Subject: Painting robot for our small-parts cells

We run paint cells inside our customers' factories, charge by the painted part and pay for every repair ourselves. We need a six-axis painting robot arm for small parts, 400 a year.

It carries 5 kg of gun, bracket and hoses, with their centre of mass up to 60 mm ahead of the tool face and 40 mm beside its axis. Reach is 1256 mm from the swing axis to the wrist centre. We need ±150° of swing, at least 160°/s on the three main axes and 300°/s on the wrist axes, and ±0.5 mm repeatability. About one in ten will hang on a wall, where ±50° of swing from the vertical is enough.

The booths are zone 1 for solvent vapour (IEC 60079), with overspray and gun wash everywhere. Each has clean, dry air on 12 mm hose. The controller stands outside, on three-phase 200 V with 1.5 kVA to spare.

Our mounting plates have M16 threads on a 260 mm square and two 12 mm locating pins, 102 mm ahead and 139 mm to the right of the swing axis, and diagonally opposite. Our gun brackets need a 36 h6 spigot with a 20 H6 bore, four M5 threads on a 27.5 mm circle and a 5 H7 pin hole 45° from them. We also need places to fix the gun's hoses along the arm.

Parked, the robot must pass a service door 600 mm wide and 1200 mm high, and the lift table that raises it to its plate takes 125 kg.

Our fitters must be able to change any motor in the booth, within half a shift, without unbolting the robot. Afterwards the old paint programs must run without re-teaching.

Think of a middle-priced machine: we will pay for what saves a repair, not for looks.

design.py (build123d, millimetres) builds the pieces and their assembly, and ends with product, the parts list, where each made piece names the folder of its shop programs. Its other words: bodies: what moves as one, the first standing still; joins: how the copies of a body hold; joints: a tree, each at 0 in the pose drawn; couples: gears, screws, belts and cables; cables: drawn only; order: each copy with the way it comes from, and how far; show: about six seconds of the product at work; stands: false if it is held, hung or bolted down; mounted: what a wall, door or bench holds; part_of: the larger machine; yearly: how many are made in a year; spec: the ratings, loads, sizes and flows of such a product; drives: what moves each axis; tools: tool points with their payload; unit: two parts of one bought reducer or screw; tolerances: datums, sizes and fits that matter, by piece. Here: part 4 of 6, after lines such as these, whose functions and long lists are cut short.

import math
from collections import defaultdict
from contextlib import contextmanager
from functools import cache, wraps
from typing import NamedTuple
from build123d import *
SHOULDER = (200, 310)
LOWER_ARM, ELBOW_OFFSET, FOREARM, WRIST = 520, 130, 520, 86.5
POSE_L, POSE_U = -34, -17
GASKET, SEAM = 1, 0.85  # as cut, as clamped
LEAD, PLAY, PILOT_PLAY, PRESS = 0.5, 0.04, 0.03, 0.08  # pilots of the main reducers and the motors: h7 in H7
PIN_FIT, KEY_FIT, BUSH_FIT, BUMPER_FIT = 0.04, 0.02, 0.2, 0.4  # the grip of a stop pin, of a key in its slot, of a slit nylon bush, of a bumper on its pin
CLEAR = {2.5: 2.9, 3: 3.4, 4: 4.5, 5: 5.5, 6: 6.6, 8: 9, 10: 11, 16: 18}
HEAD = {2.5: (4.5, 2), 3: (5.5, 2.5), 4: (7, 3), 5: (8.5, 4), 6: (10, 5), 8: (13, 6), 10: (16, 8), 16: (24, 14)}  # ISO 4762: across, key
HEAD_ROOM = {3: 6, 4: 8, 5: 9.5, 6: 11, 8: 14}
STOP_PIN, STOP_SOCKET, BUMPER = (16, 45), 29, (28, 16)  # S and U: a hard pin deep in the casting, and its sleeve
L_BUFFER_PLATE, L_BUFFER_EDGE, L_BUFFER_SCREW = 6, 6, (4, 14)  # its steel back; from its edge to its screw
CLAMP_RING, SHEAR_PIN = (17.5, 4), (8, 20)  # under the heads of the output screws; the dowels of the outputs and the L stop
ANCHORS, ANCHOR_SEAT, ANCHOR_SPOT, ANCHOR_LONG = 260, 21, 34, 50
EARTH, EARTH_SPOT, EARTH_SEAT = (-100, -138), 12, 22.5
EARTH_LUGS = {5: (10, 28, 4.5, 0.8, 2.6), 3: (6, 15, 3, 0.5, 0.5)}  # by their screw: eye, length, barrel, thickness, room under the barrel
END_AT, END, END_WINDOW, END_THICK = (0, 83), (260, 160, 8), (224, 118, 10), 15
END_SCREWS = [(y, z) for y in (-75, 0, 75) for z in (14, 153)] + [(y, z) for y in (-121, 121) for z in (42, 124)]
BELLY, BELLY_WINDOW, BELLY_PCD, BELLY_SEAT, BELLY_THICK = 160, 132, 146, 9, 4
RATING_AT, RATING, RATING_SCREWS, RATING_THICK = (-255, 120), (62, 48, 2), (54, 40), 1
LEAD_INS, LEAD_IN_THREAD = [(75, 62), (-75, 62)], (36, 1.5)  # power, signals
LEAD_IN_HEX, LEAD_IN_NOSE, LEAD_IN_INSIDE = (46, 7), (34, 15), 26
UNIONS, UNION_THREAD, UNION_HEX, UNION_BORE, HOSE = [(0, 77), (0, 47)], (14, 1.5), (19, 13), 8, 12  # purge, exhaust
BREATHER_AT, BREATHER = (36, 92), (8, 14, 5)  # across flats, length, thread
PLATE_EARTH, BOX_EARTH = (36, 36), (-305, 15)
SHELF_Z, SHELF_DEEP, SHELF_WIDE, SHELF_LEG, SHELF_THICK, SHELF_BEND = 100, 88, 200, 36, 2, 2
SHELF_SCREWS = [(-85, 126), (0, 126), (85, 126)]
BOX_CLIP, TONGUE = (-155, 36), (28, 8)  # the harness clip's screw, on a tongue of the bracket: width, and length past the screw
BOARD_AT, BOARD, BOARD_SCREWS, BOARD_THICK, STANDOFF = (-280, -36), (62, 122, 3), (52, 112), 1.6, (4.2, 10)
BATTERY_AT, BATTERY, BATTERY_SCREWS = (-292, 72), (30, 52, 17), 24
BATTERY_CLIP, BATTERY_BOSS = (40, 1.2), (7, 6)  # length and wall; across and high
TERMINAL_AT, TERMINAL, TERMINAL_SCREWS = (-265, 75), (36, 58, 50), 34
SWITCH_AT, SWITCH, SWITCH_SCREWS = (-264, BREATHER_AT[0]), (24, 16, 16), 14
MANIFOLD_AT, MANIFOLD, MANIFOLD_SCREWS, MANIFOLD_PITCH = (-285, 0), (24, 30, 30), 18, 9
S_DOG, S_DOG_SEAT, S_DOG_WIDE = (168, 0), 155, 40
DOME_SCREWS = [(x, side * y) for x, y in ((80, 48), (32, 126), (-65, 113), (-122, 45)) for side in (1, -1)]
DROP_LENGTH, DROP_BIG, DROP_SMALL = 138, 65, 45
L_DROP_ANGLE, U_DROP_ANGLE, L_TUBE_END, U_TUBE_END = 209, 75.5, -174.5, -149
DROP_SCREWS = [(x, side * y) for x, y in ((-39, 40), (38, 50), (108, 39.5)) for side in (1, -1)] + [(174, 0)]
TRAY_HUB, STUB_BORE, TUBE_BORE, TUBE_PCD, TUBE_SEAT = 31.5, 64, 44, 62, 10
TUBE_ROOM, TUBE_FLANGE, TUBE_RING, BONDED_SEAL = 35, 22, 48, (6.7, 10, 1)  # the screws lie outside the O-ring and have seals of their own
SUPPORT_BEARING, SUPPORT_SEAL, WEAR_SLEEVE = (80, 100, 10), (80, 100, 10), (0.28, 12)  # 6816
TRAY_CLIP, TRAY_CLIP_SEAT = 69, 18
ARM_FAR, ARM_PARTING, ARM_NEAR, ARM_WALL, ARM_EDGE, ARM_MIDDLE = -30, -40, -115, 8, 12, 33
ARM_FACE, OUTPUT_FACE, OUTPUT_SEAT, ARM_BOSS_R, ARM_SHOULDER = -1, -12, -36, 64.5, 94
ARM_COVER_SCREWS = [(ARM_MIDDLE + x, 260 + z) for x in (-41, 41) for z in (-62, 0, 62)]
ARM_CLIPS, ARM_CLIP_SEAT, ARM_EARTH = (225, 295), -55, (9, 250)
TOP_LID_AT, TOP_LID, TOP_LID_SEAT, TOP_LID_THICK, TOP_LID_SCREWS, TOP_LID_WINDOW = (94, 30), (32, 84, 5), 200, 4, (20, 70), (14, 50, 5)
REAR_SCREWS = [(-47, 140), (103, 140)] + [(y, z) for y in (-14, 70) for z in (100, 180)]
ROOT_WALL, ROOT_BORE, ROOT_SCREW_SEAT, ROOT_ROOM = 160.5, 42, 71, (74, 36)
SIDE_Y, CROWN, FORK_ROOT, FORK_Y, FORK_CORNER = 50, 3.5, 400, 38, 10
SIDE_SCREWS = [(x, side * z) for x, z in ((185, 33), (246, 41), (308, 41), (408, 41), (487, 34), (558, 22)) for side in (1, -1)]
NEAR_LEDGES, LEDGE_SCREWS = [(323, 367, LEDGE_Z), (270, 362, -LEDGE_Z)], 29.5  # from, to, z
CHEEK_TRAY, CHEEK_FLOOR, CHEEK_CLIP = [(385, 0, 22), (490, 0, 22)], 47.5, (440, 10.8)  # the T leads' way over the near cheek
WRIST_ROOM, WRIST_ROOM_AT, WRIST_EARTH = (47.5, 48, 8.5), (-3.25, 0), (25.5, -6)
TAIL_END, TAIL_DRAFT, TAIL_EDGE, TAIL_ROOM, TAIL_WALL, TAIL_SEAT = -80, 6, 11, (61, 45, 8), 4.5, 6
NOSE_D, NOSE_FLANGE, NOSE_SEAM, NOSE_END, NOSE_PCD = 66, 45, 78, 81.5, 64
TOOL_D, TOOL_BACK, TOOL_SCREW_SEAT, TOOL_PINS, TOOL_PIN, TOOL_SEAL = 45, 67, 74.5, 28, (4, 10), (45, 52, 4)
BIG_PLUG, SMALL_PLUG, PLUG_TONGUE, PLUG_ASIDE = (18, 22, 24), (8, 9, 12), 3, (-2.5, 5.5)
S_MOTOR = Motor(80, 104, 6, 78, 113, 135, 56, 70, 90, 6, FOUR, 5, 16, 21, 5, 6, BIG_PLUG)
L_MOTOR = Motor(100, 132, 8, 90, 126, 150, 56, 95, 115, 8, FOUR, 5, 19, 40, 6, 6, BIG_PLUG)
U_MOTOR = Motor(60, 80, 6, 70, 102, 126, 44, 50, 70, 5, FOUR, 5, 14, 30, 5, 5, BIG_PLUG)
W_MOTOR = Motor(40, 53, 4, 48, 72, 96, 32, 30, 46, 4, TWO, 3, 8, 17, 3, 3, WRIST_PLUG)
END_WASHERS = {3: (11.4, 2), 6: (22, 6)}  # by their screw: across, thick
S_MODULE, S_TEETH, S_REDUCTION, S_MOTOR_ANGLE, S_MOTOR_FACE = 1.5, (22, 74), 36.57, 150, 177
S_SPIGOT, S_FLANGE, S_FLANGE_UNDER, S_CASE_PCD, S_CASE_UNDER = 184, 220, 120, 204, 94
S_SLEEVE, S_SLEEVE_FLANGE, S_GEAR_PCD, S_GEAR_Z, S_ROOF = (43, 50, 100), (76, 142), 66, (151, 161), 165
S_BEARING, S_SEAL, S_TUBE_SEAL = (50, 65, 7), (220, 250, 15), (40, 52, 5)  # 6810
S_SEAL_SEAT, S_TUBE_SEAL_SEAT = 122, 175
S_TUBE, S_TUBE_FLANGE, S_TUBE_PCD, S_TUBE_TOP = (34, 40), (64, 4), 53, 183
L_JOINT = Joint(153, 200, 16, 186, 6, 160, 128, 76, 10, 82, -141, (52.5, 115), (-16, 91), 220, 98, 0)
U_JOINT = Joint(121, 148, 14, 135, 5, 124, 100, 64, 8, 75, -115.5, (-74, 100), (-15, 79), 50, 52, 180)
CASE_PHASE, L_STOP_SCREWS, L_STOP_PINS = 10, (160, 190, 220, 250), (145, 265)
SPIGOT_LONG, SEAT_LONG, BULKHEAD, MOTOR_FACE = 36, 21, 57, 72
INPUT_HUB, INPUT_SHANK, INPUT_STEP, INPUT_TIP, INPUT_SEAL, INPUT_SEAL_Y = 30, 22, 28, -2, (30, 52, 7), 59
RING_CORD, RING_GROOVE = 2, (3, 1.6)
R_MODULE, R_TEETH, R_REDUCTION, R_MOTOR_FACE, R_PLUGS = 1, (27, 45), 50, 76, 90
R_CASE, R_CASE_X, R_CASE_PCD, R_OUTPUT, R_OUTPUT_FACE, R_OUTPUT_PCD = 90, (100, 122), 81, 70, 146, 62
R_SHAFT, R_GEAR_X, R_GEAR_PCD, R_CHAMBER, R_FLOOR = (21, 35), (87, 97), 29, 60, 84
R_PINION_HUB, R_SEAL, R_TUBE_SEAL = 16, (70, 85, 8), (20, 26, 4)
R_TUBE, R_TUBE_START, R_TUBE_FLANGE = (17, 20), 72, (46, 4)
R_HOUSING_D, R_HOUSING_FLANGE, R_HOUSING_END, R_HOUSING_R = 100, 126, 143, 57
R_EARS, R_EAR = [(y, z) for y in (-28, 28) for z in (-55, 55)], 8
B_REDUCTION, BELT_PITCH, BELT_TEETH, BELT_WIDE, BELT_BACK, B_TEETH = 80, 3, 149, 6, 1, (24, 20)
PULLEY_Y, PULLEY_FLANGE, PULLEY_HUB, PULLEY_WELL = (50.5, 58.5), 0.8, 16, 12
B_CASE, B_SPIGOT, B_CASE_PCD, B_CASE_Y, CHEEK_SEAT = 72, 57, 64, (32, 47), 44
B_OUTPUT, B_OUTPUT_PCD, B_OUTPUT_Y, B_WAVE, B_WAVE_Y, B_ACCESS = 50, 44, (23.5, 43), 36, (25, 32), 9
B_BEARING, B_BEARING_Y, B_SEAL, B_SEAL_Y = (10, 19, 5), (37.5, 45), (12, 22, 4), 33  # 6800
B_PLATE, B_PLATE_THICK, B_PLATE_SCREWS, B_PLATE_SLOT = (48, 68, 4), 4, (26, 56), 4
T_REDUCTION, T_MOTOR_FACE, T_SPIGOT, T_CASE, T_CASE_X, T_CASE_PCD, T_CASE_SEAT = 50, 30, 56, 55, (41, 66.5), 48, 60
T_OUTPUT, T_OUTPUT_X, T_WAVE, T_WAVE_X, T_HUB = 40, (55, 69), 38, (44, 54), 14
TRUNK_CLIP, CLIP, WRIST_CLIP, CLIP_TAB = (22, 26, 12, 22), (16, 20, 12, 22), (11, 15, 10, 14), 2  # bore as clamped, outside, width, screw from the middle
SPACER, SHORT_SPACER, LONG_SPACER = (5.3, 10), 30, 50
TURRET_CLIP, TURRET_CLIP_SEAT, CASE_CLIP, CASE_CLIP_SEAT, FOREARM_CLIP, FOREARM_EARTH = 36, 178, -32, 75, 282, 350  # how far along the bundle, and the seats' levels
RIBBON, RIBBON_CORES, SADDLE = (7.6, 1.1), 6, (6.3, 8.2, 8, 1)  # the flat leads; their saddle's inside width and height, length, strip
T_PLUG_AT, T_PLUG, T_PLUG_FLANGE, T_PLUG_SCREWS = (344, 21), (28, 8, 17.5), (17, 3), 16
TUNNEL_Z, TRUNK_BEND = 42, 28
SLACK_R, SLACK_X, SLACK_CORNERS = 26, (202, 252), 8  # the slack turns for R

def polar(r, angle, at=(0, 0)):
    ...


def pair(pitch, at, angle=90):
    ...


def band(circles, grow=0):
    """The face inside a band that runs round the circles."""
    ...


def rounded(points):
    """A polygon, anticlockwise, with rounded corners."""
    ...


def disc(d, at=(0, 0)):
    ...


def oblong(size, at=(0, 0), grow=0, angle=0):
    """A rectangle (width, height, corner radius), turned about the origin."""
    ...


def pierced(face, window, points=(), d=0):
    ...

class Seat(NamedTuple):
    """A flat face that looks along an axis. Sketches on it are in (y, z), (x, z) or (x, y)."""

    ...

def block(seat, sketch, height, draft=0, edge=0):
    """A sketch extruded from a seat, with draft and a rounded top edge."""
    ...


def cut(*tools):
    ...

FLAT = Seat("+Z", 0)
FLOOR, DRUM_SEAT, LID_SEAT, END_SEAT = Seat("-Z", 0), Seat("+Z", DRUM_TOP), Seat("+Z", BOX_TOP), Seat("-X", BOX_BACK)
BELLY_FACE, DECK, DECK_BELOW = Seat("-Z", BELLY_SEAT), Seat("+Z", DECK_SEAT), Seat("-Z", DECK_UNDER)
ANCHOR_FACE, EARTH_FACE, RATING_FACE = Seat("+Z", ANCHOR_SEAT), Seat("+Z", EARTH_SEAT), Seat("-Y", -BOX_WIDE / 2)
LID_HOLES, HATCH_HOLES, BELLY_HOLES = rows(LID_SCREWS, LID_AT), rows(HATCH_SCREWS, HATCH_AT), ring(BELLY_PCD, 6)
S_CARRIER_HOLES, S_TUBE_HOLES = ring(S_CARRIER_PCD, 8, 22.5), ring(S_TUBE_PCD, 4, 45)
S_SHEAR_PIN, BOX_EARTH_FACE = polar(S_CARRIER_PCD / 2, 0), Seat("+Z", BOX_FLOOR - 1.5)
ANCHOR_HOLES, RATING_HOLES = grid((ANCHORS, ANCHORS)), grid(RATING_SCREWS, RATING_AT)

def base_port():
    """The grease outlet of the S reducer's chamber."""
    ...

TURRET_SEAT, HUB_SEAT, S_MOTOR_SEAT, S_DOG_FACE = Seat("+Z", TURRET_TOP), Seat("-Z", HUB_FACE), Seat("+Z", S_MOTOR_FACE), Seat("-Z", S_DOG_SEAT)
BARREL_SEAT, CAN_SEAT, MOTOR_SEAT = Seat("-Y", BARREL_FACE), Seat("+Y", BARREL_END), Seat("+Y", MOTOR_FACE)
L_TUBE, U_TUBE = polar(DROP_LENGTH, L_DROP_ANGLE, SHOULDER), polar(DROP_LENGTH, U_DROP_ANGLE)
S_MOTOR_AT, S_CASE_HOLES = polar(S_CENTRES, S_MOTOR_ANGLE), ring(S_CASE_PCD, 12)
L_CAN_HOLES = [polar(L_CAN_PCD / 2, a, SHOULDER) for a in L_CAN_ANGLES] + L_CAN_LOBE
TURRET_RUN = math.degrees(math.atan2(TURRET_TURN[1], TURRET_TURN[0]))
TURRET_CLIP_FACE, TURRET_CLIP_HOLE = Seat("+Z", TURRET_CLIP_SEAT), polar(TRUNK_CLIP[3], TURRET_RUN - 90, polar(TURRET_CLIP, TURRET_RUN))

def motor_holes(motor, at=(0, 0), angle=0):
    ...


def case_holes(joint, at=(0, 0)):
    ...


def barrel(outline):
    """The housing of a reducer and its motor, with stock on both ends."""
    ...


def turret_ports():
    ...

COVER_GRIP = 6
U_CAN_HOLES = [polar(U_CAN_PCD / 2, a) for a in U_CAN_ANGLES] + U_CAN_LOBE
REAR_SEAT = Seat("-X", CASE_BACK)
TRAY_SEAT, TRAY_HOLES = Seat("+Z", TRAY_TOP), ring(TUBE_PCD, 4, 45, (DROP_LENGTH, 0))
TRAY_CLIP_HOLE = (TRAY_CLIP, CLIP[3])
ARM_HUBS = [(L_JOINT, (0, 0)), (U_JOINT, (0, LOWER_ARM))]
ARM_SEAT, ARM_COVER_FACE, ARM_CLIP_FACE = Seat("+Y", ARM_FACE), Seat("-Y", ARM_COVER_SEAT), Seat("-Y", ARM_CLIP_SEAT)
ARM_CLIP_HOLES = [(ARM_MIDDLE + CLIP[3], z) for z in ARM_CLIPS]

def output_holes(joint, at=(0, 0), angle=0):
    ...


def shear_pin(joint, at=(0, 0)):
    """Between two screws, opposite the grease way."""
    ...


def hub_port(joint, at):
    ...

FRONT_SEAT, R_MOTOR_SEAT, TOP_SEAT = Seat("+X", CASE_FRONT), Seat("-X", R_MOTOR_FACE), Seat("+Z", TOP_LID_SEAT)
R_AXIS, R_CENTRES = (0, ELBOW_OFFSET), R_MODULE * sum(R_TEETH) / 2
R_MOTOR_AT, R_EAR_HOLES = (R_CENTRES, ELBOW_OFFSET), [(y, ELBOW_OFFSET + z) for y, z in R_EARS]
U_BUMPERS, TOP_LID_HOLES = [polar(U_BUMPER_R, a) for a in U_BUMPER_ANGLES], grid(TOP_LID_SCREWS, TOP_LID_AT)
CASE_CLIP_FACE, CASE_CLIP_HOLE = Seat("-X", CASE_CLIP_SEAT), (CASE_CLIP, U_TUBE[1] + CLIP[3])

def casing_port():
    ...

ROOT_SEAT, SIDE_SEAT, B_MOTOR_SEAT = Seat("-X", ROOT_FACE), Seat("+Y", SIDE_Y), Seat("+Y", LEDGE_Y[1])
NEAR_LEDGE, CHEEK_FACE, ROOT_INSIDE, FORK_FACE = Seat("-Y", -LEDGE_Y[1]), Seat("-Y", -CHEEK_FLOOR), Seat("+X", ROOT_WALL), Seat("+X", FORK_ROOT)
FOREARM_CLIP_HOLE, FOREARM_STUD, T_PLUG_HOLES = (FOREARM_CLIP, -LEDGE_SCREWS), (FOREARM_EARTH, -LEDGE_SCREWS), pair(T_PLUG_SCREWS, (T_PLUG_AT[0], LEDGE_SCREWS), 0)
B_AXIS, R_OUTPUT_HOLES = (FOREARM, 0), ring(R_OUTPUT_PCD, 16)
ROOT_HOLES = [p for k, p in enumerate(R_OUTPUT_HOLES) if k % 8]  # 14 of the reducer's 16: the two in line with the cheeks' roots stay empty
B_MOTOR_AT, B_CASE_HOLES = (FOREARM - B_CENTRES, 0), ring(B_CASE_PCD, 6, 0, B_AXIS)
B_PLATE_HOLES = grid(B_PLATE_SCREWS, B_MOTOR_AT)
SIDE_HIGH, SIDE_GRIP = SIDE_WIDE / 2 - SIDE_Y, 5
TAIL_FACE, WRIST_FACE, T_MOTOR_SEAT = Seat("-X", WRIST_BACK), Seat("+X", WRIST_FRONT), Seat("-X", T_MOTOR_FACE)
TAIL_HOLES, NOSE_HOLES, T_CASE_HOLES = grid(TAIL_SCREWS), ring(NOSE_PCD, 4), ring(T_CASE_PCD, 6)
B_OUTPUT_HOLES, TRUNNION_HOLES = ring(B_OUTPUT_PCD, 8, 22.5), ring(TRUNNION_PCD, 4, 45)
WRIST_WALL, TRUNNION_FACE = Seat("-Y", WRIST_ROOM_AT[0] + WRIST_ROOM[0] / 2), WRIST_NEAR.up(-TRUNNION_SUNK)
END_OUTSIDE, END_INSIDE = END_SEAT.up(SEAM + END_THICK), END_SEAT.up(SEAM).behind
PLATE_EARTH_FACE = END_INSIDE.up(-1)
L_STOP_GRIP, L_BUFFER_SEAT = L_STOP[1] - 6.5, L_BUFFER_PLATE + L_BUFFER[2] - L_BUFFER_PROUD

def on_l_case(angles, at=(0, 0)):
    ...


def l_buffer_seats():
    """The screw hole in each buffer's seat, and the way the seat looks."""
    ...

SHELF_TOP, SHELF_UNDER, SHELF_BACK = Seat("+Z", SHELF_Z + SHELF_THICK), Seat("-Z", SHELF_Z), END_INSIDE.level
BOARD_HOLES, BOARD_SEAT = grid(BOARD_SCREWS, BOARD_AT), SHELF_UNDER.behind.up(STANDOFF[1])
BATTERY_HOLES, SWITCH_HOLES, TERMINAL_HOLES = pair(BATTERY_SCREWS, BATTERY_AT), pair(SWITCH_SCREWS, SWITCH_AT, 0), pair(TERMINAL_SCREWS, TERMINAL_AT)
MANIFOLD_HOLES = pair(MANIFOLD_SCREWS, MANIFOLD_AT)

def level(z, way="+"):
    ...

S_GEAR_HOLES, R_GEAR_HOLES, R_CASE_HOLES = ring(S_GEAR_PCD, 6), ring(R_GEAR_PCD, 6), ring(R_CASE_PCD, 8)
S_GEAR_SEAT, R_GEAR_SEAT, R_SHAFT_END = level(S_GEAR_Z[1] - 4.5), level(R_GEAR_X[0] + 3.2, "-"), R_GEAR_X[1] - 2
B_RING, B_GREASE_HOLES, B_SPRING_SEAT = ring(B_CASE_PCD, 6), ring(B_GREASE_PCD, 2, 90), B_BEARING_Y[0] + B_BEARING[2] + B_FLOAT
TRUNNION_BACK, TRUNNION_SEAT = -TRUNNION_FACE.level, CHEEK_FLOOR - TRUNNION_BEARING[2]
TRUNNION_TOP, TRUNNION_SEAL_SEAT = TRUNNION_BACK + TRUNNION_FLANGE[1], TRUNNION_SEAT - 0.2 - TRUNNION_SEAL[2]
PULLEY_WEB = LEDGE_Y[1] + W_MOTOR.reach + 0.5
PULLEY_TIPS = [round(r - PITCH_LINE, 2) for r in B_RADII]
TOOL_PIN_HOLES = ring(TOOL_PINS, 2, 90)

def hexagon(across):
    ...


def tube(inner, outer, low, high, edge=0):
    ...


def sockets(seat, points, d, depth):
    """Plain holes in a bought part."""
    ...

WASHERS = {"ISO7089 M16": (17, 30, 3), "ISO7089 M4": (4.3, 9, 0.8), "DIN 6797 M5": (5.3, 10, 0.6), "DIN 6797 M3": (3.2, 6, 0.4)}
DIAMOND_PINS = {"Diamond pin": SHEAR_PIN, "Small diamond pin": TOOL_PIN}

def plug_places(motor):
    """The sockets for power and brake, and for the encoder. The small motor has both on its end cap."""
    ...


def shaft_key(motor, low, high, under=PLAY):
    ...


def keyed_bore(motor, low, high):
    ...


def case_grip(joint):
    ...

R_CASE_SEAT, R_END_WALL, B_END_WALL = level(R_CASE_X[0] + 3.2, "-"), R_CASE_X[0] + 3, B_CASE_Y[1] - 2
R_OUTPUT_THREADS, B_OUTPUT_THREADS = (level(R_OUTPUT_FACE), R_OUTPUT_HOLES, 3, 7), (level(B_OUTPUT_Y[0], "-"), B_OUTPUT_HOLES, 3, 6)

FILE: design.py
@cache
def make_r_wave_generator():
    with BuildPart() as wave:
        add([tube(R_SHAFT[0], R_SHAFT[1] - PLAY, R_SHAFT_END, R_OUTPUT_FACE - 3, 0.3), tube(R_SHAFT[0], R_SHAFT[1] + 9, R_CASE_X[1], R_CASE_X[1] + 12)])
        sockets(level(R_SHAFT_END, "-"), R_GEAR_HOLES, 3, 8)
    return wave.part


@cache
def make_b_reducer_case():
    with BuildPart() as case:
        add([tube(B_OUTPUT + 0.06, B_SPIGOT, *B_CASE_Y), tube(B_OUTPUT + 0.06, B_CASE - PLAY, CHEEK_SEAT, B_CASE_Y[1], 0.3), tube(B_OUTPUT_PCD, B_SPIGOT, B_END_WALL, B_CASE_Y[1])])
        cut(tube(0, B_OUTPUT + 4.1, B_CASE_Y[0] + 3, B_CASE_Y[0] + 9))
        sockets(level(B_CASE_Y[1]), B_RING, CLEAR[3], B_CASE_Y[1] - CHEEK_SEAT)
    return case.part


@cache
def make_b_reducer_output():
    with BuildPart() as output:
        add([tube(B_WAVE, B_OUTPUT - PLAY, *B_OUTPUT_Y, 0.3), tube(B_WAVE, B_OUTPUT + 4, B_CASE_Y[0] + 3.05, B_CASE_Y[0] + 8.95)])
        sockets(*B_OUTPUT_THREADS)
    return output.part


@cache
def make_pulley_key(under=PLAY):
    """The size of the wrist motors' keys; it goes in after the bearings, which could not pass it."""
    return shaft_key(W_MOTOR, SIDE_Y + 0.2, SIDE_Y + 5.2, under)


@cache
def make_b_wave_generator():
    """With its input shaft."""
    start, end = B_WAVE_Y[0], PULLEY_WEB - 0.5
    with BuildPart() as wave:
        add([tube(0, B_WAVE - 0.1, *B_WAVE_Y, 0.3), tube(0, B_SEAL[0], start, B_BEARING_Y[0], 0.3), tube(0, B_BEARING[0], start, SIDE_Y, 0.3), tube(0, W_MOTOR.shaft - 0.02, start, end, 0.3)])
        cut(make_pulley_key(PLAY + KEY_FIT))
        sockets(level(end), [(0, 0)], 3, 8)
    return wave.part


@cache
def make_t_reducer_case():
    with BuildPart() as case:
        add(tube(T_OUTPUT + 0.06, T_CASE - PLAY, *T_CASE_X, 0.3))
        cut(tube(0, T_OUTPUT + 3.1, T_OUTPUT_X[0] + 0.5, T_CASE_SEAT - 0.5))
        sockets(level(T_CASE_X[1]), T_CASE_HOLES, CLEAR[3], T_CASE_X[1] - T_CASE_X[0])
        sockets(level(T_CASE_X[1]), T_CASE_HOLES, HEAD_ROOM[3], T_CASE_X[1] - T_CASE_SEAT)
    return case.part


@cache
def make_t_reducer_output():
    with BuildPart() as output:
        add([tube(0, T_OUTPUT - PLAY, *T_OUTPUT_X, 0.3), tube(0, T_OUTPUT + 3, T_OUTPUT_X[0] + 0.55, T_CASE_SEAT - 0.55)])
        add(tube(T_WAVE + 0.1, T_OUTPUT - 0.5, T_WAVE_X[0], T_OUTPUT_X[0] + 1))  # the flexspline's cup
        sockets(level(T_OUTPUT_X[1]), [(0, 0)], 5, 12)
        sockets(level(T_OUTPUT_X[1]), TOOL_PIN_HOLES, TOOL_PIN[0], TOOL_PIN[1] / 2)
    return output.part


T_WAVE_WEB = T_WAVE_X[1] - 4


@cache
def make_t_wave_generator():
    start = T_MOTOR_FACE + W_MOTOR.collar
    with BuildPart() as wave:
        add([tube(CLEAR[3], T_HUB, start, T_WAVE_X[1], 0.3), tube(CLEAR[3], T_WAVE, *T_WAVE_X, LEAD)])
        keyed_bore(W_MOTOR, start, T_MOTOR_FACE + W_MOTOR.reach + 0.5)
        sockets(level(T_WAVE_X[1]), [(0, 0)], HEAD_ROOM[3], T_WAVE_X[1] - T_WAVE_WEB)
    return wave.part


@cache
def make_belt():
    """Only its back is drawn, without the teeth that lie in the pulleys' grooves"""
    wheels = [(*B_MOTOR_AT, PULLEY_TIPS[0]), (*B_AXIS, PULLEY_TIPS[1])]
    return block(Seat("+Y", (sum(PULLEY_Y) - BELT_WIDE) / 2), pierced(band(wheels, BELT_BACK), band(wheels, 0.02)), BELT_WIDE)


@cache
def make_lead_in():
    with BuildPart() as gland:
        add([block(FLAT, hexagon(LEAD_IN_HEX[0]), LEAD_IN_HEX[1]), tube(0, LEAD_IN_NOSE[0], 1, LEAD_IN_NOSE[1], 1), tube(0, LEAD_IN_THREAD[0], -END_THICK, 0)])
        add(tube(0, LEAD_IN_NOSE[0] - 4, -END_THICK - LEAD_IN_INSIDE, 0, 1))
        sockets(level(LEAD_IN_NOSE[1]), [(0, 0)], LEAD_IN_NOSE[0] - 8, LEAD_IN_NOSE[1])
    return gland.part


@cache
def make_air_union():
    with BuildPart() as union:
        add([block(FLAT, hexagon(UNION_HEX[0]), UNION_HEX[1] - 4), tube(0, UNION_HEX[0] - 1, 1, UNION_HEX[1], LEAD), tube(0, UNION_THREAD[0], -END_THICK, 0)])
        add(tube(0, HOSE - 1, -END_THICK - 10, 0, LEAD))
        cut(tube(0, HOSE, 1, UNION_HEX[1]), tube(0, UNION_BORE, -END_THICK - 10, 2))
    return union.part


@cache
def make_breather():
    """Gives the pressure switch the booth's air as its reference."""
    across, long, thread = BREATHER
    with BuildPart() as fitting:
        add([block(FLAT, hexagon(across), long), tube(0, 5, -thread, 0, 0.3)])
        cut(tube(0, 2, -thread, long), tube(0, 4, long - 10, long))
    return fitting.part


@cache
def make_battery_pack():
    return block(FLAT, oblong((*BATTERY[:2], 3)), BATTERY[2], edge=1.5)


@cache
def make_battery_clip():
    """Its jaws are drawn free, a little closer than the pack, and hook over it."""
    (long, wall), (boss, seat), holes = BATTERY_CLIP, BATTERY_BOSS, pair(BATTERY_SCREWS, (0, 0))
    half, top = BATTERY[0] / 2 - 0.2, seat + BATTERY[2]
    side = [(half + wall, 0), (half + wall, top + 2), (half + 0.4, top + 2), (half - 0.6, top), (half, top - 1), (half, wall)]
    with BuildPart() as clip:
        add(block(Seat("+Y", -long / 2), rounded([*side, *((-x, z) for x, z in side[::-1])]), long))
        add([block(FLAT, disc(boss, p), seat) for p in holes])
        sockets(FLAT.behind, holes, 3, seat - 1)
    return clip.part


@cache
def make_case(size, pitch, m, angle):
    """A boxed unit on two screws: purge manifold, pressure switch, power connector."""
    with BuildPart() as unit:
        add(block(FLAT, oblong((*size[:2], 3)), size[2], edge=1.5))
        sockets(FLAT.behind, pair(pitch, (0, 0), angle), m, 8)
    return unit.part


@cache
def make_t_connector():
    """Where the T motor's round cables end and its flat leads begin; its flange is the earth contact."""
    (long, wide, high), (flange, thick), (x, z) = T_PLUG, T_PLUG_FLANGE, T_PLUG_AT
    with BuildPart() as unit:
        add([block(NEAR_LEDGE, oblong((long, wide, 1), T_PLUG_AT), high), block(NEAR_LEDGE, oblong((long, flange, 1), (x, z + (flange - wide) / 2)), thick)])
        sockets(NEAR_LEDGE.up(thick), T_PLUG_HOLES, CLEAR[3], thick)
    return unit.part


@cache
def make_harness_clip(size):
    """A lined P-clip about the x axis, its tab on z = 0, drawn as clamped."""
    inner, outer, wide, reach = size
    with BuildPart() as clip:
        add(block(Seat("+X", -wide / 2), disc(outer, (0, outer / 2)), wide))
        add(block(FLAT, oblong((wide, reach + 4, 1), (0, reach / 2 + 3)), CLIP_TAB))
        cut(block(Seat("+X", -wide), disc(inner, (0, outer / 2)), 2 * wide))
        sockets(level(CLIP_TAB), [(0, reach)], CLEAR[5], CLIP_TAB)
    return clip.part


@cache
def make_saddle():
    """A one-sided cable saddle, its screw at the origin."""
    wide, high, long, t = SADDLE
    near, far = -6, -6 - wide
    section = [(4, 0), (4, t), (near + t, t), (near + t, high + t), (far - t, high + t), (far - t, 0), (far, 0), (far, high), (near, high), (near, 0)]
    with BuildPart() as saddle:
        add(block(Seat("+X", -long / 2), rounded(section), long))
        sockets(level(t), [(0, 0)], CLEAR[3], t)
    return saddle.part


@cache
def make_earth_lug(m):
    eye, long, barrel, t, rise = EARTH_LUGS[m]
    with BuildPart() as lug:
        add([tube(0, eye, 0, t), block(FLAT, oblong((3, barrel - 1, 0.5), (eye / 2 - 1, 0)), rise + barrel / 2), block(Seat("+X", eye / 2 - 0.5), disc(barrel, (0, rise + barrel / 2)), long - eye)])
        cut(tube(0, HEAD[m][0] + 0.3, t, 9), tube(0, CLEAR[m], 0, t))
    return lug.part


# The foot stands on the booth's steel floor plate, which is not drawn. z = 0 is taken where the anchor bolts end in it
ANCHOR_REACH = ANCHOR_LONG - ANCHOR_SEAT - WASHERS["ISO7089 M16"][2]
ANCHOR_BOLT = f"Anchor bolt M16x{ANCHOR_LONG}"
FRAMES = dict.fromkeys(("base", "turret"), Pos(0, 0, ANCHOR_REACH))
FRAMES["lower arm"] = FRAMES["turret"] * Pos(SHOULDER[0], 0, SHOULDER[1]) * Rot(0, POSE_L, 0)
FRAMES["casing"] = FRAMES["lower arm"] * Pos(0, 0, LOWER_ARM) * Rot(0, -POSE_U, 0)
FRAMES["forearm"] = FRAMES["casing"] * Pos(0, 0, ELBOW_OFFSET)
FRAMES["wrist"] = FRAMES["flange"] = FRAMES["forearm"] * Pos(FOREARM, 0, 0)
HERE, ALONG_X, ALONG_Y, AGAINST_Y = Location(), Seat("+X", 0), Seat("+Y", 0), Seat("-Y", 0)
L_SUPPORT = Seat("-Y", L_TUBE_END).at(*SHOULDER) * Rot(0, 0, L_DROP_ANGLE)
U_SUPPORT = Seat("-Y", U_TUBE_END).at() * Rot(0, 0, U_DROP_ANGLE)
MOTORS = {  # link, place, size
    "S": ("turret", S_MOTOR_SEAT.behind.at(*S_MOTOR_AT) * Rot(0, 0, -S_MOTOR_ANGLE - 90), S_MOTOR),
    "L": ("turret", MOTOR_SEAT.behind.at(*SHOULDER) * Rot(0, 0, L_JOINT.plugs), L_MOTOR),
    "U": ("casing", MOTOR_SEAT.behind.at() * Rot(0, 0, U_JOINT.plugs), U_MOTOR),
    "R": ("casing", R_MOTOR_SEAT.behind.at(*R_MOTOR_AT) * Rot(0, 0, R_PLUGS), W_MOTOR),
    "B": ("forearm", B_MOTOR_SEAT.at(*B_MOTOR_AT) * Rot(0, 0, 180), W_MOTOR),
    "T": ("wrist", T_MOTOR_SEAT.behind.at() * Rot(0, 0, 180), W_MOTOR),
}
PLACES, BODIES, JOINS, STEPS, LUG_MOUTHS = defaultdict(list), defaultdict(list), [], [[]], {}


def heading(place, way):
    return (place * Pos(way)).position - place.position


class Bench:
    """Fits pieces to one link, in that link's frame or in a frame of its own."""

    def __init__(self, link, frame=HERE):
        self.link, self.frame = link, FRAMES[link] * frame

    def copy(self, piece, place=HERE, body=None):
        PLACES[piece].append(self.frame * place)
        name = f"{piece}-{len(PLACES[piece])}"
        BODIES[body or self.link].append(name)
        return name

    def put(self, names, seat=None, travel=0):
        STEPS[-1].append({"put": names} | ({"from": tuple(heading(self.frame, seat.out)), "travel": travel} if seat else {}))

    def steer(self, names, *moves):
        """Pieces that come in round a corner; the moves lead from their place outward."""
        STEPS[-1].append({"put": names, "path": [tuple(heading(self.frame, move)) for move in moves]})

    def fit(self, piece, seat=None, travel=0, place=HERE, body=None, into=None, join="press"):
        name = self.copy(piece, place, body)
        self.put([name], seat, travel)
        if into:
            JOINS.append([name, into, join])
        return name

    def screws(self, piece, seat, points, body=None, travel=None):
        names = [self.copy(piece, seat.at(*p), body) for p in points]
        self.put(names, seat, travel or int(piece.rpartition("x")[2]) + 3)

    def bearing(self, piece, place, seat, travel, housing, shaft, inner_body, outer_body=None):
        outer, inner = self.copy(piece + " outer ring", place, outer_body), self.copy(piece + " inner ring", place, inner_body)
        self.put([outer, inner], seat, travel)
        JOINS.extend([ring, seat, "press"] for ring, seat in ((outer, housing), (inner, shaft)) if seat)

    def cover(self, piece, seal, seat, screw, points, grip, travel=20):
        self.fit(seal, seat, travel)
        self.fit(piece, seat, travel)
        self.screws(screw, seat.up(SEAM + grip), points, travel=max(travel, 20))

    def earth(self, name, seat, at, angle=0, m=5):
        """A ring lug on a toothed washer, on bare metal."""
        (eye, long, barrel, t, rise), face = EARTH_LUGS[m], seat.up(WASHERS[f"DIN 6797 M{m}"][2])
        place = face.at(*at) * Rot(0, 0, angle)
        self.fit(f"Toothed washer M{m}", seat, 10, seat.at(*at))
        self.fit("Earth lug" if m == 5 else "Small earth lug", seat, 10, place)
        self.screws(f"Earth screw M{m}x{m + 3}", face.up(t), [at])
        LUG_MOUTHS[name] = self.link, self.frame * place * Pos(long - eye / 2 - 0.5, 0, rise + barrel / 2)

    def clip(self, piece, seat, hole, angle, screw, spacer=0):
        """A harness clip, turned about its screw."""
        face = seat.up(spacer)
        if spacer:
            self.fit({SHORT_SPACER: "Spacer", LONG_SPACER: "Long spacer"}[spacer], seat, 10, seat.at(*hole))
        self.fit(piece, seat, 15, face.at(*hole) * Rot(0, 0, angle) * Pos(0, -CLIPS[piece][3], 0))
        self.screws(screw, face.up(CLIP_TAB), [hole])

    def pins(self, seat, points, into):
        for p in points:
            self.fit("Shear pin", seat, SHEAR_PIN[1], seat.up(-SHEAR_PIN[1] / 2).at(*p), into=into)

    def diamond_pin(self, seat, at, into, body=None, piece="Diamond pin"):
        """Its relieved sides look toward the joint's axis and away from it."""
        long = DIAMOND_PINS[piece][1]
        root = seat.up(-long / 2)
        place = Plane(root.point(*at), x_dir=root.point(*at) - root.point(), z_dir=seat.out).location
        self.fit(piece, seat, long, place, body, into)

    def locked(self, piece, seat, points):
        """Screws through thin sheet, each on a toothed lock washer."""
        m = piece.rpartition(" ")[2].partition("x")[0]
        self.put([self.copy(f"Toothed washer {m}", seat.at(*p)) for p in points], seat, 10)
        self.screws(piece, seat.up(WASHERS[f"DIN 6797 {m}"][2]), points)

    def plug(self, start, way):
        name = self.copy("Grease plug", Plane(start, z_dir=way).location)
        STEPS[-1].append({"put": [name], "from": tuple(heading(self.frame, way)), "travel": 14})

    @contextmanager
    def aside(self, name, seat, travel):
        STEPS.append([])
        yield
        steps = STEPS.pop()
        STEPS[-1].append({"group": name, "steps": steps})
        self.put(["@" + name], seat, travel)


UP, DOWN, FORWARD, BACKWARD, NEAR, FAR = (Seat(way, 0) for way in ("+Z", "-Z", "+X", "-X", "-Y", "+Y"))
MOTOR_NAMES = {S_MOTOR: "S motor", L_MOTOR: "L motor", U_MOTOR: "U motor", W_MOTOR: "Wrist motor"}
CLIPS = {"Trunk clip": TRUNK_CLIP, "Harness clip": CLIP, "Wrist clip": WRIST_CLIP}
DRIVEN_BY = {}


def unpack_motor(axis, plugged=True):
    """Stands a motor on the bench."""
    link, place, motor = MOTORS[axis]
    bench, name = Bench(link, place), MOTOR_NAMES[motor]
    stator, rotor, brake, encoder = (bench.copy(f"{name} {part}", body=f"{axis} rotor" if part == "rotor" else None) for part in ("stator", "rotor", "brake", "encoder"))
    bench.put([stator, rotor, brake, encoder])
    DRIVEN_BY[axis] = [stator, rotor]
    if plugged:
        plug_motor(axis)
    return bench


def plug_motor(axis):
    link, place, motor = MOTORS[axis]
    bench, (power, signal) = Bench(link, place), plug_places(motor)
    brake, encoder = (DRIVEN_BY[axis][0].replace("stator", part) for part in ("brake", "encoder"))
    piece, into = ("Power plug", brake) if motor.plug == BIG_PLUG else ("Wrist power plug", encoder)
    bench.fit(piece, FORWARD, 5, power, into=into)
    bench.fit("Encoder plug", FORWARD, 5, signal, into=encoder)


def bolt_motor(axis, screw):
    link, place, motor = MOTORS[axis]
    Bench(link, place).screws(screw, level(-motor.flange, "-"), motor_holes(motor))


def end_screw(bench, m, web, body):
    """An end washer and its screw hold a wheel against its shaft's shoulder."""
    washer, long = {3: ("Small end washer", 8), 6: ("Large end washer", 16)}[m]
    bench.fit(washer, UP, 10, Pos(0, 0, web), body)
    bench.screws(f"Countersunk screw M{m}x{long}", level(web + END_WASHERS[m][1]), [(0, 0)], body)


def fit_cycloidal(axis, joint, at, housing, screws):
    """Seal, reducer and motor of L or U, in the turret or the casing."""
    bench, arm_angle = Bench(MOTORS[axis][0]), -POSE_L if axis == "L" else -POSE_U
    centre = AGAINST_Y.at(*at)
    turned = centre * Rot(0, 0, arm_angle)
    if joint.seal_seat > INPUT_SEAL[1]:
        housing = bench.fit(f"{axis} seal ring", NEAR, 75, ALONG_Y.at(*at), into=housing)
    bench.fit("Input seal", NEAR, 75, Seat("-Y", INPUT_SEAL_Y + INPUT_SEAL[2]).at(*at), into=housing)
    with bench.aside(f"{axis} reducer", NEAR, 250):  # its dowel is pressed in on the bench
        bench.put([bench.copy(f"{axis} reducer case", centre), bench.copy(f"{axis} reducer output", turned, "lower arm")])
        Bench(bench.link, turned).diamond_pin(level(-OUTPUT_FACE), shear_pin(joint), f"{axis} reducer output-1", "lower arm")
    free = [p for k, p in enumerate(case_holes(joint, at)) if axis == "U" or CASE_PHASE + 30 * k not in L_STOP_SCREWS]
    bench.screws(screws[0], BARREL_SEAT.up(case_grip(joint) - joint.thick), free)
    bench.fit(f"{axis} output O-ring", NEAR, 5, centre * Pos(0, 0, -OUTPUT_FACE - RING_GROOVE[1] / 2), "lower arm")
    with bench.aside(f"{axis} motor", FAR, 125):
        drive = unpack_motor(axis)  # it goes in and comes out with the input gear on its shaft
        drive.fit(f"{axis} reducer input gear", UP, 45, body=f"{axis} rotor")
        drive.screws(screws[2], level(MOTOR_FACE - INPUT_TIP), [(0, 0)], f"{axis} rotor")
    bolt_motor(axis, screws[1])


def fit_bumpers(bench, seat, points, casting):
    for p in points:
        pin = bench.fit("Stop pin", seat, STOP_SOCKET + 2, seat.up(-STOP_SOCKET).at(*p), into=casting)
        bench.fit("Bumper", seat, BUMPER[1] + 2, seat.at(*p), into=pin)


def fit_l_stop():
    axis = Pos(SHOULDER[0], 0, SHOULDER[1])
    flange = Bench("turret", axis)
    flange.pins(BARREL_SEAT, on_l_case(L_STOP_PINS), "L reducer case-1")
    with flange.aside("L stop", NEAR, 20):
        flange.fit("L stop")
        for start, way in l_buffer_seats():
            end = Bench("turret", axis * Plane(start, x_dir=NEAR.out, z_dir=way).location)
            end.fit("L buffer", UP, 20)
            end.screws("Screw M{}x{}".format(*L_BUFFER_SCREW), level(L_BUFFER_PLATE), [(0, 0)])
    flange.screws("Painted screw M6x40", BARREL_SEAT.up(L_STOP_GRIP), on_l_case(L_STOP_SCREWS))


def bolt_output(axis, joint, at):
    arm, seat = Bench("lower arm"), Seat("-Y", OUTPUT_SEAT)
    arm.fit(f"{axis} clamp ring", NEAR, 110, seat.at(*at) * Rot(0, 0, joint.port[0]))
    arm.screws(f"Screw M{joint.output_screw}x45", seat.up(CLAMP_RING[1]), output_holes(joint, at))


def line_tube(bench, piece, ends, into):
    for seat in ends:
        bench.fit(piece, seat, 12, seat.at(), into=into)


def fit_support(link, frame, joint, at, number):
    arm, tray = Bench("lower arm"), Bench(link, frame)
    mouth = Seat("-Y", joint.near)
    # The clamp ring and its screws have gone in through this seat. Its boss is warmed by 30 K, so that the bearing slides in by hand.
    arm.bearing("Support bearing", mouth.up(-SUPPORT_SEAL[2] - SUPPORT_BEARING[2] - 0.5).at(*at), NEAR, 25, "Lower arm-1", f"Support-{number}", link)
    arm.fit("Support seal", NEAR, 14, mouth.behind.at(*at), into="Lower arm-1")
    tray.fit("Tube O-ring", UP, 5, Pos(DROP_LENGTH, 0, -RING_GROOVE[1] / 2))
    with tray.aside(f"support {number}", UP, 60):
        tray.fit("Wear sleeve", DOWN, 26, into=tray.fit("Support"))
    tray.put([tray.copy("Bonded seal", level(TUBE_SEAT).at(*p)) for p in TRAY_HOLES], UP, 25)
    tray.screws("Screw M6x20", level(TUBE_SEAT + BONDED_SEAL[2]), TRAY_HOLES)
    tray.clip("Harness clip", level(TRAY_CLIP_SEAT), TRAY_CLIP_HOLE, 0, "Screw M5x10")

def build_turret():
    base, turret = Bench("base"), Bench("turret")
    base.fit("Base")
    base.earth("foot", EARTH_FACE, EARTH)  # for the booth's earth wire
    base.earth("base", BOX_EARTH_FACE, BOX_EARTH, 90)
    base.plug(*base_port())
    base.fit("Rating plate", NEAR, 10)
    base.screws("Button screw M2.5x4", RATING_FACE.up(RATING_THICK), RATING_HOLES)
    base.fit("S seal", UP, 35, level(S_SEAL_SEAT + S_SEAL[2], "-").at(), into="Base-1")
    with turret.aside("turret", UP, 90):
        turret.fit("Turret")
        turret.bearing("S centre bearing", Pos(0, 0, S_ROOF), DOWN, 40, "Turret-1", "S reducer input-1", "S input")
        turret.fit("S tube seal", UP, 15, level(S_TUBE_SEAL_SEAT + S_TUBE_SEAL[2], "-").at(), into="Turret-1")
        with turret.aside("S reducer", DOWN, 40):
            gear = Bench("turret", Rot(0, 0, S_MOTOR_ANGLE))
            turret.put([turret.copy("S reducer case"), base.copy("S reducer carrier"), gear.copy("S reducer input", body="S input")])
            base.diamond_pin(DECK.behind, S_SHEAR_PIN, "S reducer carrier-1")  # while the carrier's back is still free for the anvil
            gear.fit("S centre gear", UP, 25, body="S input")
            gear.screws("Screw M4x12", S_GEAR_SEAT, S_GEAR_HOLES, "S input")
        turret.screws("Screw M8x35", level(S_FLANGE_UNDER, "-"), S_CASE_HOLES)
        fit_bumpers(turret, S_DOG_FACE, [S_DOG], "Turret-1")
    base.fit("S clamp ring", DOWN, 75, DECK_BELOW.up(CLAMP_RING[1]).behind.at())
    base.screws("Screw M8x30", DECK_BELOW.up(CLAMP_RING[1]), S_CARRIER_HOLES)
    with base.aside("S cable tube", DOWN, 190):
        line_tube(base, "S tube bush", [DECK_BELOW.up(S_TUBE_FLANGE[1]), level(S_TUBE_TOP)], base.fit("S cable tube"))
    base.screws("Screw M4x10", DECK_BELOW.up(S_TUBE_FLANGE[1]), S_TUBE_HOLES)
    turret.clip("Trunk clip", TURRET_CLIP_FACE, TURRET_CLIP_HOLE, TURRET_RUN + 180, "Screw M5x60", LONG_SPACER)
    with turret.aside("S motor", UP, 150):
        motor = unpack_motor("S")
        motor.fit("S pinion", UP, 20, body="S rotor")
        end_screw(motor, 6, S_MOTOR.reach + 0.5, "S rotor")
    bolt_motor("S", "Screw M6x16")
    fit_cycloidal("L", L_JOINT, SHOULDER, "Turret-1", ("Painted screw M6x25", "Screw M8x20", "Screw M6x45"))
    fit_l_stop()
    for start, way in turret_ports():
        turret.plug(start, way)


def build_arm():
    arm, casing = Bench("lower arm"), Bench("casing")
    with arm.aside("lower arm", NEAR, 200):
        arm.fit("Lower arm")
        arm.put([arm.copy("Well O-ring", Seat("+Y", OUTPUT_FACE - RING_GROOVE[1] / 2).at(*at)) for _, at in ARM_HUBS], FAR, 15)
    bolt_output("L", *ARM_HUBS[0])
    with casing.aside("elbow casing", FAR, 170):
        casing.fit("Elbow casing")
        fit_cycloidal("U", U_JOINT, (0, 0), "Elbow casing-1", ("Screw M5x20", "Screw M5x16", "Screw M5x55"))
        fit_bumpers(casing, BARREL_SEAT, U_BUMPERS, "Elbow casing-1")
        casing.fit("R tube seal", FORWARD, 40, Seat("+X", R_FLOOR - R_TUBE_SEAL[2]).at(*R_AXIS), into="Elbow casing-1")
        with casing.aside("R motor", BACKWARD, 120):
            motor = unpack_motor("R")
            motor.fit("R pinion", UP, 18, body="R rotor")
            end_screw(motor, 3, W_MOTOR.reach + 0.5, "R rotor")
        bolt_motor("R", "Screw M4x10")
        casing.clip("Harness clip", CASE_CLIP_FACE, CASE_CLIP_HOLE, 180, "Screw M5x40", SHORT_SPACER)
        casing.plug(*casing_port())
    bolt_output("U", *ARM_HUBS[1])
    fit_support("turret", L_SUPPORT, *ARM_HUBS[0], 1)
    fit_support("casing", U_SUPPORT, *ARM_HUBS[1], 2)
    for hole in ARM_CLIP_HOLES:
        arm.clip("Harness clip", ARM_CLIP_FACE, hole, -90, "Screw M5x10")
    arm.earth("lower arm", ARM_CLIP_FACE, ARM_EARTH, -90)
    for joint, at in ARM_HUBS:
        arm.plug(*hub_port(joint, at))


def build_forearm():
    forearm, roll = Bench("forearm"), Bench("forearm", ALONG_X.at())
    with forearm.aside("forearm", FORWARD, 50):
        forearm.fit("Forearm")
        with roll.aside("R cable tube", DOWN, 10):
            line_tube(roll, "R tube bush", [level(R_TUBE_START, "-"), level(R_OUTPUT_FACE + R_TUBE_FLANGE[1])], roll.fit("R cable tube", into="Forearm-1"))
        with roll.aside("R reducer", DOWN, 80):
            roll.fit("R housing", body="casing")
            roll.fit("R seal", UP, 12, level(R_HOUSING_END, "-").at(), "casing", "R housing-1")
            gear = Bench("forearm", ALONG_X.at() * Rot(0, 0, -R_PLUGS * R_TEETH[0] / R_TEETH[1]))
            roll.put([roll.copy("R reducer case", body="casing"), roll.copy("R reducer output"), gear.copy("R wave generator", body="R input")], DOWN, 35)
            roll.screws("Screw M3x25", R_CASE_SEAT, R_CASE_HOLES, "casing")
            gear.fit("R gear", DOWN, 6, body="R input")
            gear.screws("Screw M3x10", R_GEAR_SEAT, R_GEAR_HOLES, "R input")
        forearm.screws("Screw M3x20", ROOT_INSIDE, ROOT_HOLES, travel=FOREARM + B_CASE - ROOT_WALL)  # straight in between the cheeks and through the fork's root
        forearm.screws("Access plug", FORK_FACE, ROOT_HOLES, travel=FOREARM + B_CASE - FORK_ROOT)
    roll.screws("Painted screw M5x20", level(R_HOUSING_FLANGE), R_EARS, "casing")


def build_wrist():
    forearm, wrist, nose = Bench("forearm"), Bench("wrist"), Bench("wrist", ALONG_X.at())
    far, near = Bench("wrist", ALONG_Y.at()), Bench("wrist", AGAINST_Y.at())
    wrist.fit("Wrist housing", FORWARD, 100)
    far.put([far.copy("B reducer case", body="forearm"), far.copy("B reducer output")], UP, 32)
    wrist.screws("Countersunk screw M3x8", WRIST_WALL, B_OUTPUT_HOLES, travel=80)
    with far.aside("B input carrier", UP, 32):
        far.fit("B input carrier", body="forearm")
        far.fit("B wave washer", DOWN, 12, body="forearm")
        far.bearing("B inner bearing", Pos(0, 0, B_BEARING_Y[0]), DOWN, 12, None, "B wave generator-1", "B input", "forearm")
        far.fit("B input seal", DOWN, 6, level(B_SEAL_Y + B_SEAL[2], "-").at(), "forearm", "B input carrier-1")
        far.fit("B wave generator", DOWN, 32, body="B input")
        far.bearing("B outer bearing", Pos(0, 0, B_BEARING_Y[1]), UP, 8, "B input carrier-1", "B wave generator-1", "B input", "forearm")
    far.screws("Countersunk screw M3x12", level(SIDE_Y), B_RING, "forearm")
    far.screws("Grease screw M4x5", level(SIDE_Y), B_GREASE_HOLES, "forearm")
    with near.aside("B trunnion", UP, 20):
        near.fit("Cable bush", UP, 25, into=near.fit("B trunnion"))
    near.screws("Countersunk screw M3x8", level(TRUNNION_TOP), TRUNNION_HOLES)
    with near.aside("B trunnion carrier", UP, 22):
        near.fit("B trunnion carrier", body="forearm")
        near.fit("B trunnion seal", DOWN, 6, Pos(0, 0, TRUNNION_SEAL_SEAT), "forearm", "B trunnion carrier-1")
        near.bearing("B trunnion bearing", Pos(0, 0, TRUNNION_SEAT), UP, 10, "B trunnion carrier-1", "B trunnion-1", "wrist", "forearm")
    near.screws("Countersunk screw M3x10", level(CHEEK_FLOOR), B_RING, "forearm")
    with nose.aside("T drive", UP, 115):
        nose.fit("T housing")
        with wrist.aside("T motor", BACKWARD, 20):
            unpack_motor("T", plugged=False)
        bolt_motor("T", "Screw M4x10")
        nose.fit("T wave generator", UP, 48, Rot(0, 0, 180), "T rotor")
        nose.screws("Screw M3x8", level(T_WAVE_WEB), [(0, 0)], "T rotor")
        with nose.aside("T reducer", UP, 40):
            nose.put([nose.copy("T reducer case"), nose.copy("T reducer output", body="flange")])
            for p in TOOL_PIN_HOLES:
                nose.diamond_pin(level(T_OUTPUT_X[1]), p, "T reducer output-1", "flange", "Small diamond pin")
        nose.screws("Screw M3x25", level(T_CASE_SEAT), T_CASE_HOLES)
        nose.fit("Tool flange", UP, 14, body="flange")
        nose.screws("Screw M5x16", level(TOOL_SCREW_SEAT), [(0, 0)], "flange")
        with nose.aside("T seal cap", UP, 16):
            nose.fit("T seal cap", into="T housing-1")
            nose.fit("T seal", DOWN, 6, level(NOSE_SEAM, "-").at(), into="T seal cap-1")
    nose.screws("Painted screw M3x12", level(NOSE_FLANGE), NOSE_HOLES, travel=45)
    plug_motor("T")  # its sockets stand out of the open tail
    wrist.earth("wrist", TAIL_FACE, WRIST_EARTH, -90, 3)
    for piece in "Tail gasket", "Tail cap":  # down between the cheeks, then forward over the motor
        wrist.steer([wrist.copy(piece)], (-30, 0, 0), (0, 0, 90))
    for y, z in TAIL_HOLES:
        wrist.steer([wrist.copy("Painted screw M3x12", TAIL_FACE.up(SEAM + TAIL_SEAT).at(y, z))], (-30, 0, 0), (0, 0, z))
    with forearm.aside("B motor", FAR, 110):
        unpack_motor("B")
        forearm.fit("B motor plate", FAR, 20)
        bolt_motor("B", "Screw M4x8")
    washers = B_MOTOR_SEAT.up(B_PLATE_THICK)
    forearm.put([forearm.copy("Washer M4", washers.at(*p)) for p in B_PLATE_HOLES], FAR, 10)
    forearm.screws("Screw M4x12", washers.up(WASHERS["ISO7089 M4"][2]), B_PLATE_HOLES)
    far.fit("Pulley key", FORWARD, 5, body="B input", into="B wave generator-1")
    far.fit("B input pulley", UP, 10, body="B input")
    end_screw(far, 3, PULLEY_WEB, "B input")
    forearm.fit("Belt", FAR, 10)
    drive = Bench("forearm", MOTORS["B"][1] * Pos(0, 0, -B_MOTOR_SEAT.level))
    drive.fit("B motor pulley", UP, 18, body="B rotor")
    end_screw(drive, 3, PULLEY_WEB, "B rotor")
    forearm.clip("Wrist clip", NEAR_LEDGE, FOREARM_CLIP_HOLE, 180, "Screw M5x10")
    forearm.earth("forearm", NEAR_LEDGE, FOREARM_STUD, 180)
    forearm.fit("T connector", NEAR, 15)
    forearm.screws("Screw M3x8", NEAR_LEDGE.up(T_PLUG_FLANGE[1]), T_PLUG_HOLES, travel=20)
    forearm.fit("Cable saddle", NEAR, 10, CHEEK_FACE.at(*CHEEK_CLIP))
    forearm.screws("Screw M3x6", CHEEK_FACE.up(SADDLE[3]), [CHEEK_CLIP])


BATTERY_SEAT = SHELF_TOP.up(BATTERY_BOSS[1])


def build_box():
    base = Bench("base")
    base.fit("End gasket", BACKWARD, 10)
    with base.aside("end plate", BACKWARD, 200):
        base.fit("End plate")
        base.put([base.copy("Lead-in", END_OUTSIDE.at(*p)) for p in LEAD_INS], BACKWARD, 45)
        base.put([base.copy("Air union", END_OUTSIDE.at(*p)) for p in UNIONS], BACKWARD, 28)
        base.fit("Breather", FORWARD, 8, END_INSIDE.at(*BREATHER_AT))
        base.earth("end plate", PLATE_EARTH_FACE, PLATE_EARTH)
        with base.aside("connector bracket", FORWARD, 60):
            base.fit("Connector bracket")
            for p in BOARD_HOLES:
                base.fit("Standoff", DOWN, 12, Pos(*p, SHELF_Z), into="Connector bracket-1")
            base.fit("Power connector", DOWN, 10, SHELF_UNDER.at(*TERMINAL_AT))
            base.screws("Screw M4x8", SHELF_TOP, TERMINAL_HOLES)
            base.fit("Pressure switch", DOWN, 10, SHELF_UNDER.at(*SWITCH_AT))
            base.fit("Purge manifold", DOWN, 10, SHELF_UNDER.at(*MANIFOLD_AT))
            base.locked("Screw M3x8", SHELF_TOP, SWITCH_HOLES + MANIFOLD_HOLES)
            base.fit("Battery clip", UP, 10, SHELF_TOP.at(*BATTERY_AT))
            base.screws("Screw M3x6", SHELF_UNDER, BATTERY_HOLES)
            base.clip("Trunk clip", SHELF_UNDER, BOX_CLIP, 180, "Screw M5x40", SHORT_SPACER)
            base.fit("Nut M5", UP, 10, SHELF_TOP.at(*BOX_CLIP))
        base.locked("Screw M5x12", END_INSIDE.up(SHELF_THICK), SHELF_SCREWS)
    base.screws("Screw M6x16", END_SEAT.up(SEAM + COVER_GRIP), END_SCREWS)
    base.fit("Encoder board", UP, 60, BOARD_SEAT.at(*BOARD_AT))  # board and battery go in and out under the lid
    base.screws("Screw M3x6", BOARD_SEAT.up(BOARD_THICK), BOARD_HOLES)
    base.fit("Battery pack", UP, 60, BATTERY_SEAT.at(*BATTERY_AT), into="Battery clip-1", join="clamp")


def close_covers():
    base, turret, arm, casing = (Bench(link) for link in ("base", "turret", "lower arm", "casing"))
    base.cover("Bottom cover", "Bottom gasket", BELLY_FACE, "Countersunk screw M4x12", BELLY_HOLES, BELLY_THICK)
    base.cover("Blanking plate", "Blanking gasket", BELLY_FACE, "Countersunk screw M4x12", HATCH_HOLES, BELLY_THICK)
    base.cover("Box lid", "Lid gasket", LID_SEAT, "Painted screw M6x16", LID_HOLES, COVER_GRIP)
    turret.cover("Dome", "Dome gasket", TURRET_SEAT, "Painted screw M6x16", DOME_SCREWS, COVER_GRIP, 75)
    turret.cover("L motor cover", "L motor gasket", CAN_SEAT, "Painted screw M6x16", L_CAN_HOLES, COVER_GRIP, 80)
    casing.cover("U motor cover", "U motor gasket", CAN_SEAT, "Painted screw M6x16", U_CAN_HOLES, COVER_GRIP, 60)
    casing.cover("Rear cover", "Rear gasket", REAR_SEAT, "Painted screw M5x16", REAR_SCREWS, COVER_GRIP)
    casing.cover("Top lid", "Top gasket", TOP_SEAT, "Painted screw M4x12", TOP_LID_HOLES, TOP_LID_THICK)
    arm.cover("Arm cover", "Arm gasket", ARM_COVER_FACE, "Painted screw M5x16", ARM_COVER_SCREWS, COVER_GRIP)
    for link, frame in ("turret", L_SUPPORT), ("casing", U_SUPPORT):
        Bench(link, frame).cover("Teardrop cover", "Teardrop gasket", TRAY_SEAT, "Painted screw M5x16", DROP_SCREWS, COVER_GRIP, 30)
    for flip in 0, 180:
        Bench("forearm", Rot(flip, 0, 0)).cover("Side cover", "Side gasket", SIDE_SEAT, "Painted screw M4x12", SIDE_SCREWS, SIDE_GRIP)


def bolt_down():
    base = Bench("base")
    for piece, seat, lift in ("Anchor washer", ANCHOR_FACE, 12), (ANCHOR_BOLT, ANCHOR_FACE.up(WASHERS["ISO7089 M16"][2]), ANCHOR_LONG + 3):
        for x, y in ANCHOR_HOLES:  # in from the side, under the turret
            base.steer([base.copy(piece, seat.at(x, y))], (0, 0, lift), (0, y, 0))


build_turret()
build_arm()
build_forearm()
build_wrist()
build_box()
close_covers()
bolt_down()


# ======== Harness
# Leads are threaded with their crimp contacts bare; the contacts are latched into the plugs' housings afterwards.
def spot_on(link, *at, bend=0, frame=HERE):
    return link, (FRAMES[link] * frame * Pos(*at)).position, bend


def swung(vector, axis, angle):
    return vector.rotate(Axis((0, 0, 0), axis), angle) if angle > 0.01 else vector


def lay(way, offset=Vector()):
    """Points and directions along straight runs and the arcs between them; offset rides along beside the way."""
    runs = [(b[1] - a[1]).normalized() for a, b in zip(way, way[1:])]
    through = [(way[0][0], way[0][1] + offset, runs[0])]
    for (link, corner, bend), before, after in zip(way[1:], runs, runs[1:]):
        angle, axis = before.get_angle(after), before.cross(after)
        if not bend:
            through.append((link, corner + offset, before))
            continue
        start = corner - before * (bend * math.tan(math.radians(angle / 2)))
        centre = start + axis.normalized().cross(before) * bend
        through += [(link, centre + swung(start + offset - centre, axis, angle * f), swung(before, axis, angle * f)) for f in ((0, 0.5, 1) if angle > 40 else (0, 1))]
        offset = swung(offset, axis, angle)
    return through + [(way[-1][0], way[-1][1] + offset, runs[-1])]


def over_tray(link, frame, *ends):
    return [spot_on(link, x, 0, TRAY_CLIP_SEAT + CLIP[1] / 2, bend=TRUNK_BEND - 2, frame=frame) for x in ends]


def slack_turns():
    (start, end), corner = SLACK_X, SLACK_R * math.sqrt(2)
    return [spot_on("forearm", start + (end - start) * k / (SLACK_CORNERS - 1), *polar(corner, 225 - 90 * k), bend=SLACK_R - (6 if k else 10)) for k in range(SLACK_CORNERS)]


# The trunk is clamped on both sides of each joint, so that no twist or pull reaches a plug. It thins twice, where leads leave it.
TURRET_LEVEL, ARM_RUN, WRIST_RUN = TURRET_CLIP_SEAT + LONG_SPACER + TRUNK_CLIP[1] / 2, ARM_CLIP_SEAT - CLIP[1] / 2, NEAR_LEDGE.level - WRIST_CLIP[1] / 2
BOX_RUN, WRIST_LANE = (BOX_CLIP[1] - TRUNK_CLIP[3], SHELF_Z - SHORT_SPACER - TRUNK_CLIP[1] / 2), WRIST_CLIP[3] - LEDGE_SCREWS
TRUNK = [
    [  # from the box, in a slack loop under the deck, and up through S
        spot_on("base", BOX_CLIP[0] - 8, *BOX_RUN), spot_on("base", -108, *BOX_RUN, bend=45), spot_on("base", -45, 98, 48, bend=55), spot_on("base", 88, 70, TUNNEL_Z, bend=35),
        spot_on("base", 80, 0, TUNNEL_Z, bend=TRUNK_BEND), spot_on("base", 0, 0, TUNNEL_Z, bend=TRUNK_BEND), spot_on("base", 0, 0, 85), spot_on("turret", 0, 0, 190),
        spot_on("turret", 0, 0, TURRET_LEVEL, bend=TRUNK_BEND), spot_on("turret", *polar(TURRET_CLIP + 7, TURRET_RUN), TURRET_LEVEL),
    ],
    [  # through the supports and the lower arm
        spot_on("turret", L_TUBE[0], -80, L_TUBE[1]), *over_tray("turret", L_SUPPORT, DROP_LENGTH, 0), spot_on("lower arm", 0, -106, 0),
        spot_on("lower arm", 0, ARM_RUN, 0, bend=TRUNK_BEND), spot_on("lower arm", ARM_MIDDLE, ARM_RUN, 130, bend=200), spot_on("lower arm", ARM_MIDDLE, ARM_RUN, 390, bend=200),
        spot_on("lower arm", 0, ARM_RUN, LOWER_ARM, bend=TRUNK_BEND - 2), *over_tray("casing", U_SUPPORT, 0, DROP_LENGTH), spot_on("casing", CASE_CLIP_SEAT - SHORT_SPACER - CLIP[1] / 2, CASE_CLIP + 7, U_TUBE[1]),
    ],
    [  # through R, and in two slack turns in the forearm
        spot_on("casing", R_TUBE_START - 4, *R_AXIS), spot_on("forearm", ROOT_WALL, 0, 0), spot_on("forearm", 178, 0, 0, bend=20), *slack_turns(),
        spot_on("forearm", FOREARM_CLIP - 23, WRIST_RUN, WRIST_LANE, bend=16), spot_on("forearm", FOREARM_CLIP + 6, WRIST_RUN, WRIST_LANE),
    ],
]
TRUNK_LEADS = [(22, 24), (22, 20), (9, 12)]  # before each stretch: the straight out of the last, and into this one
ARM_LEAVES = 6  # the point of the second stretch where the arm's earth wire leaves
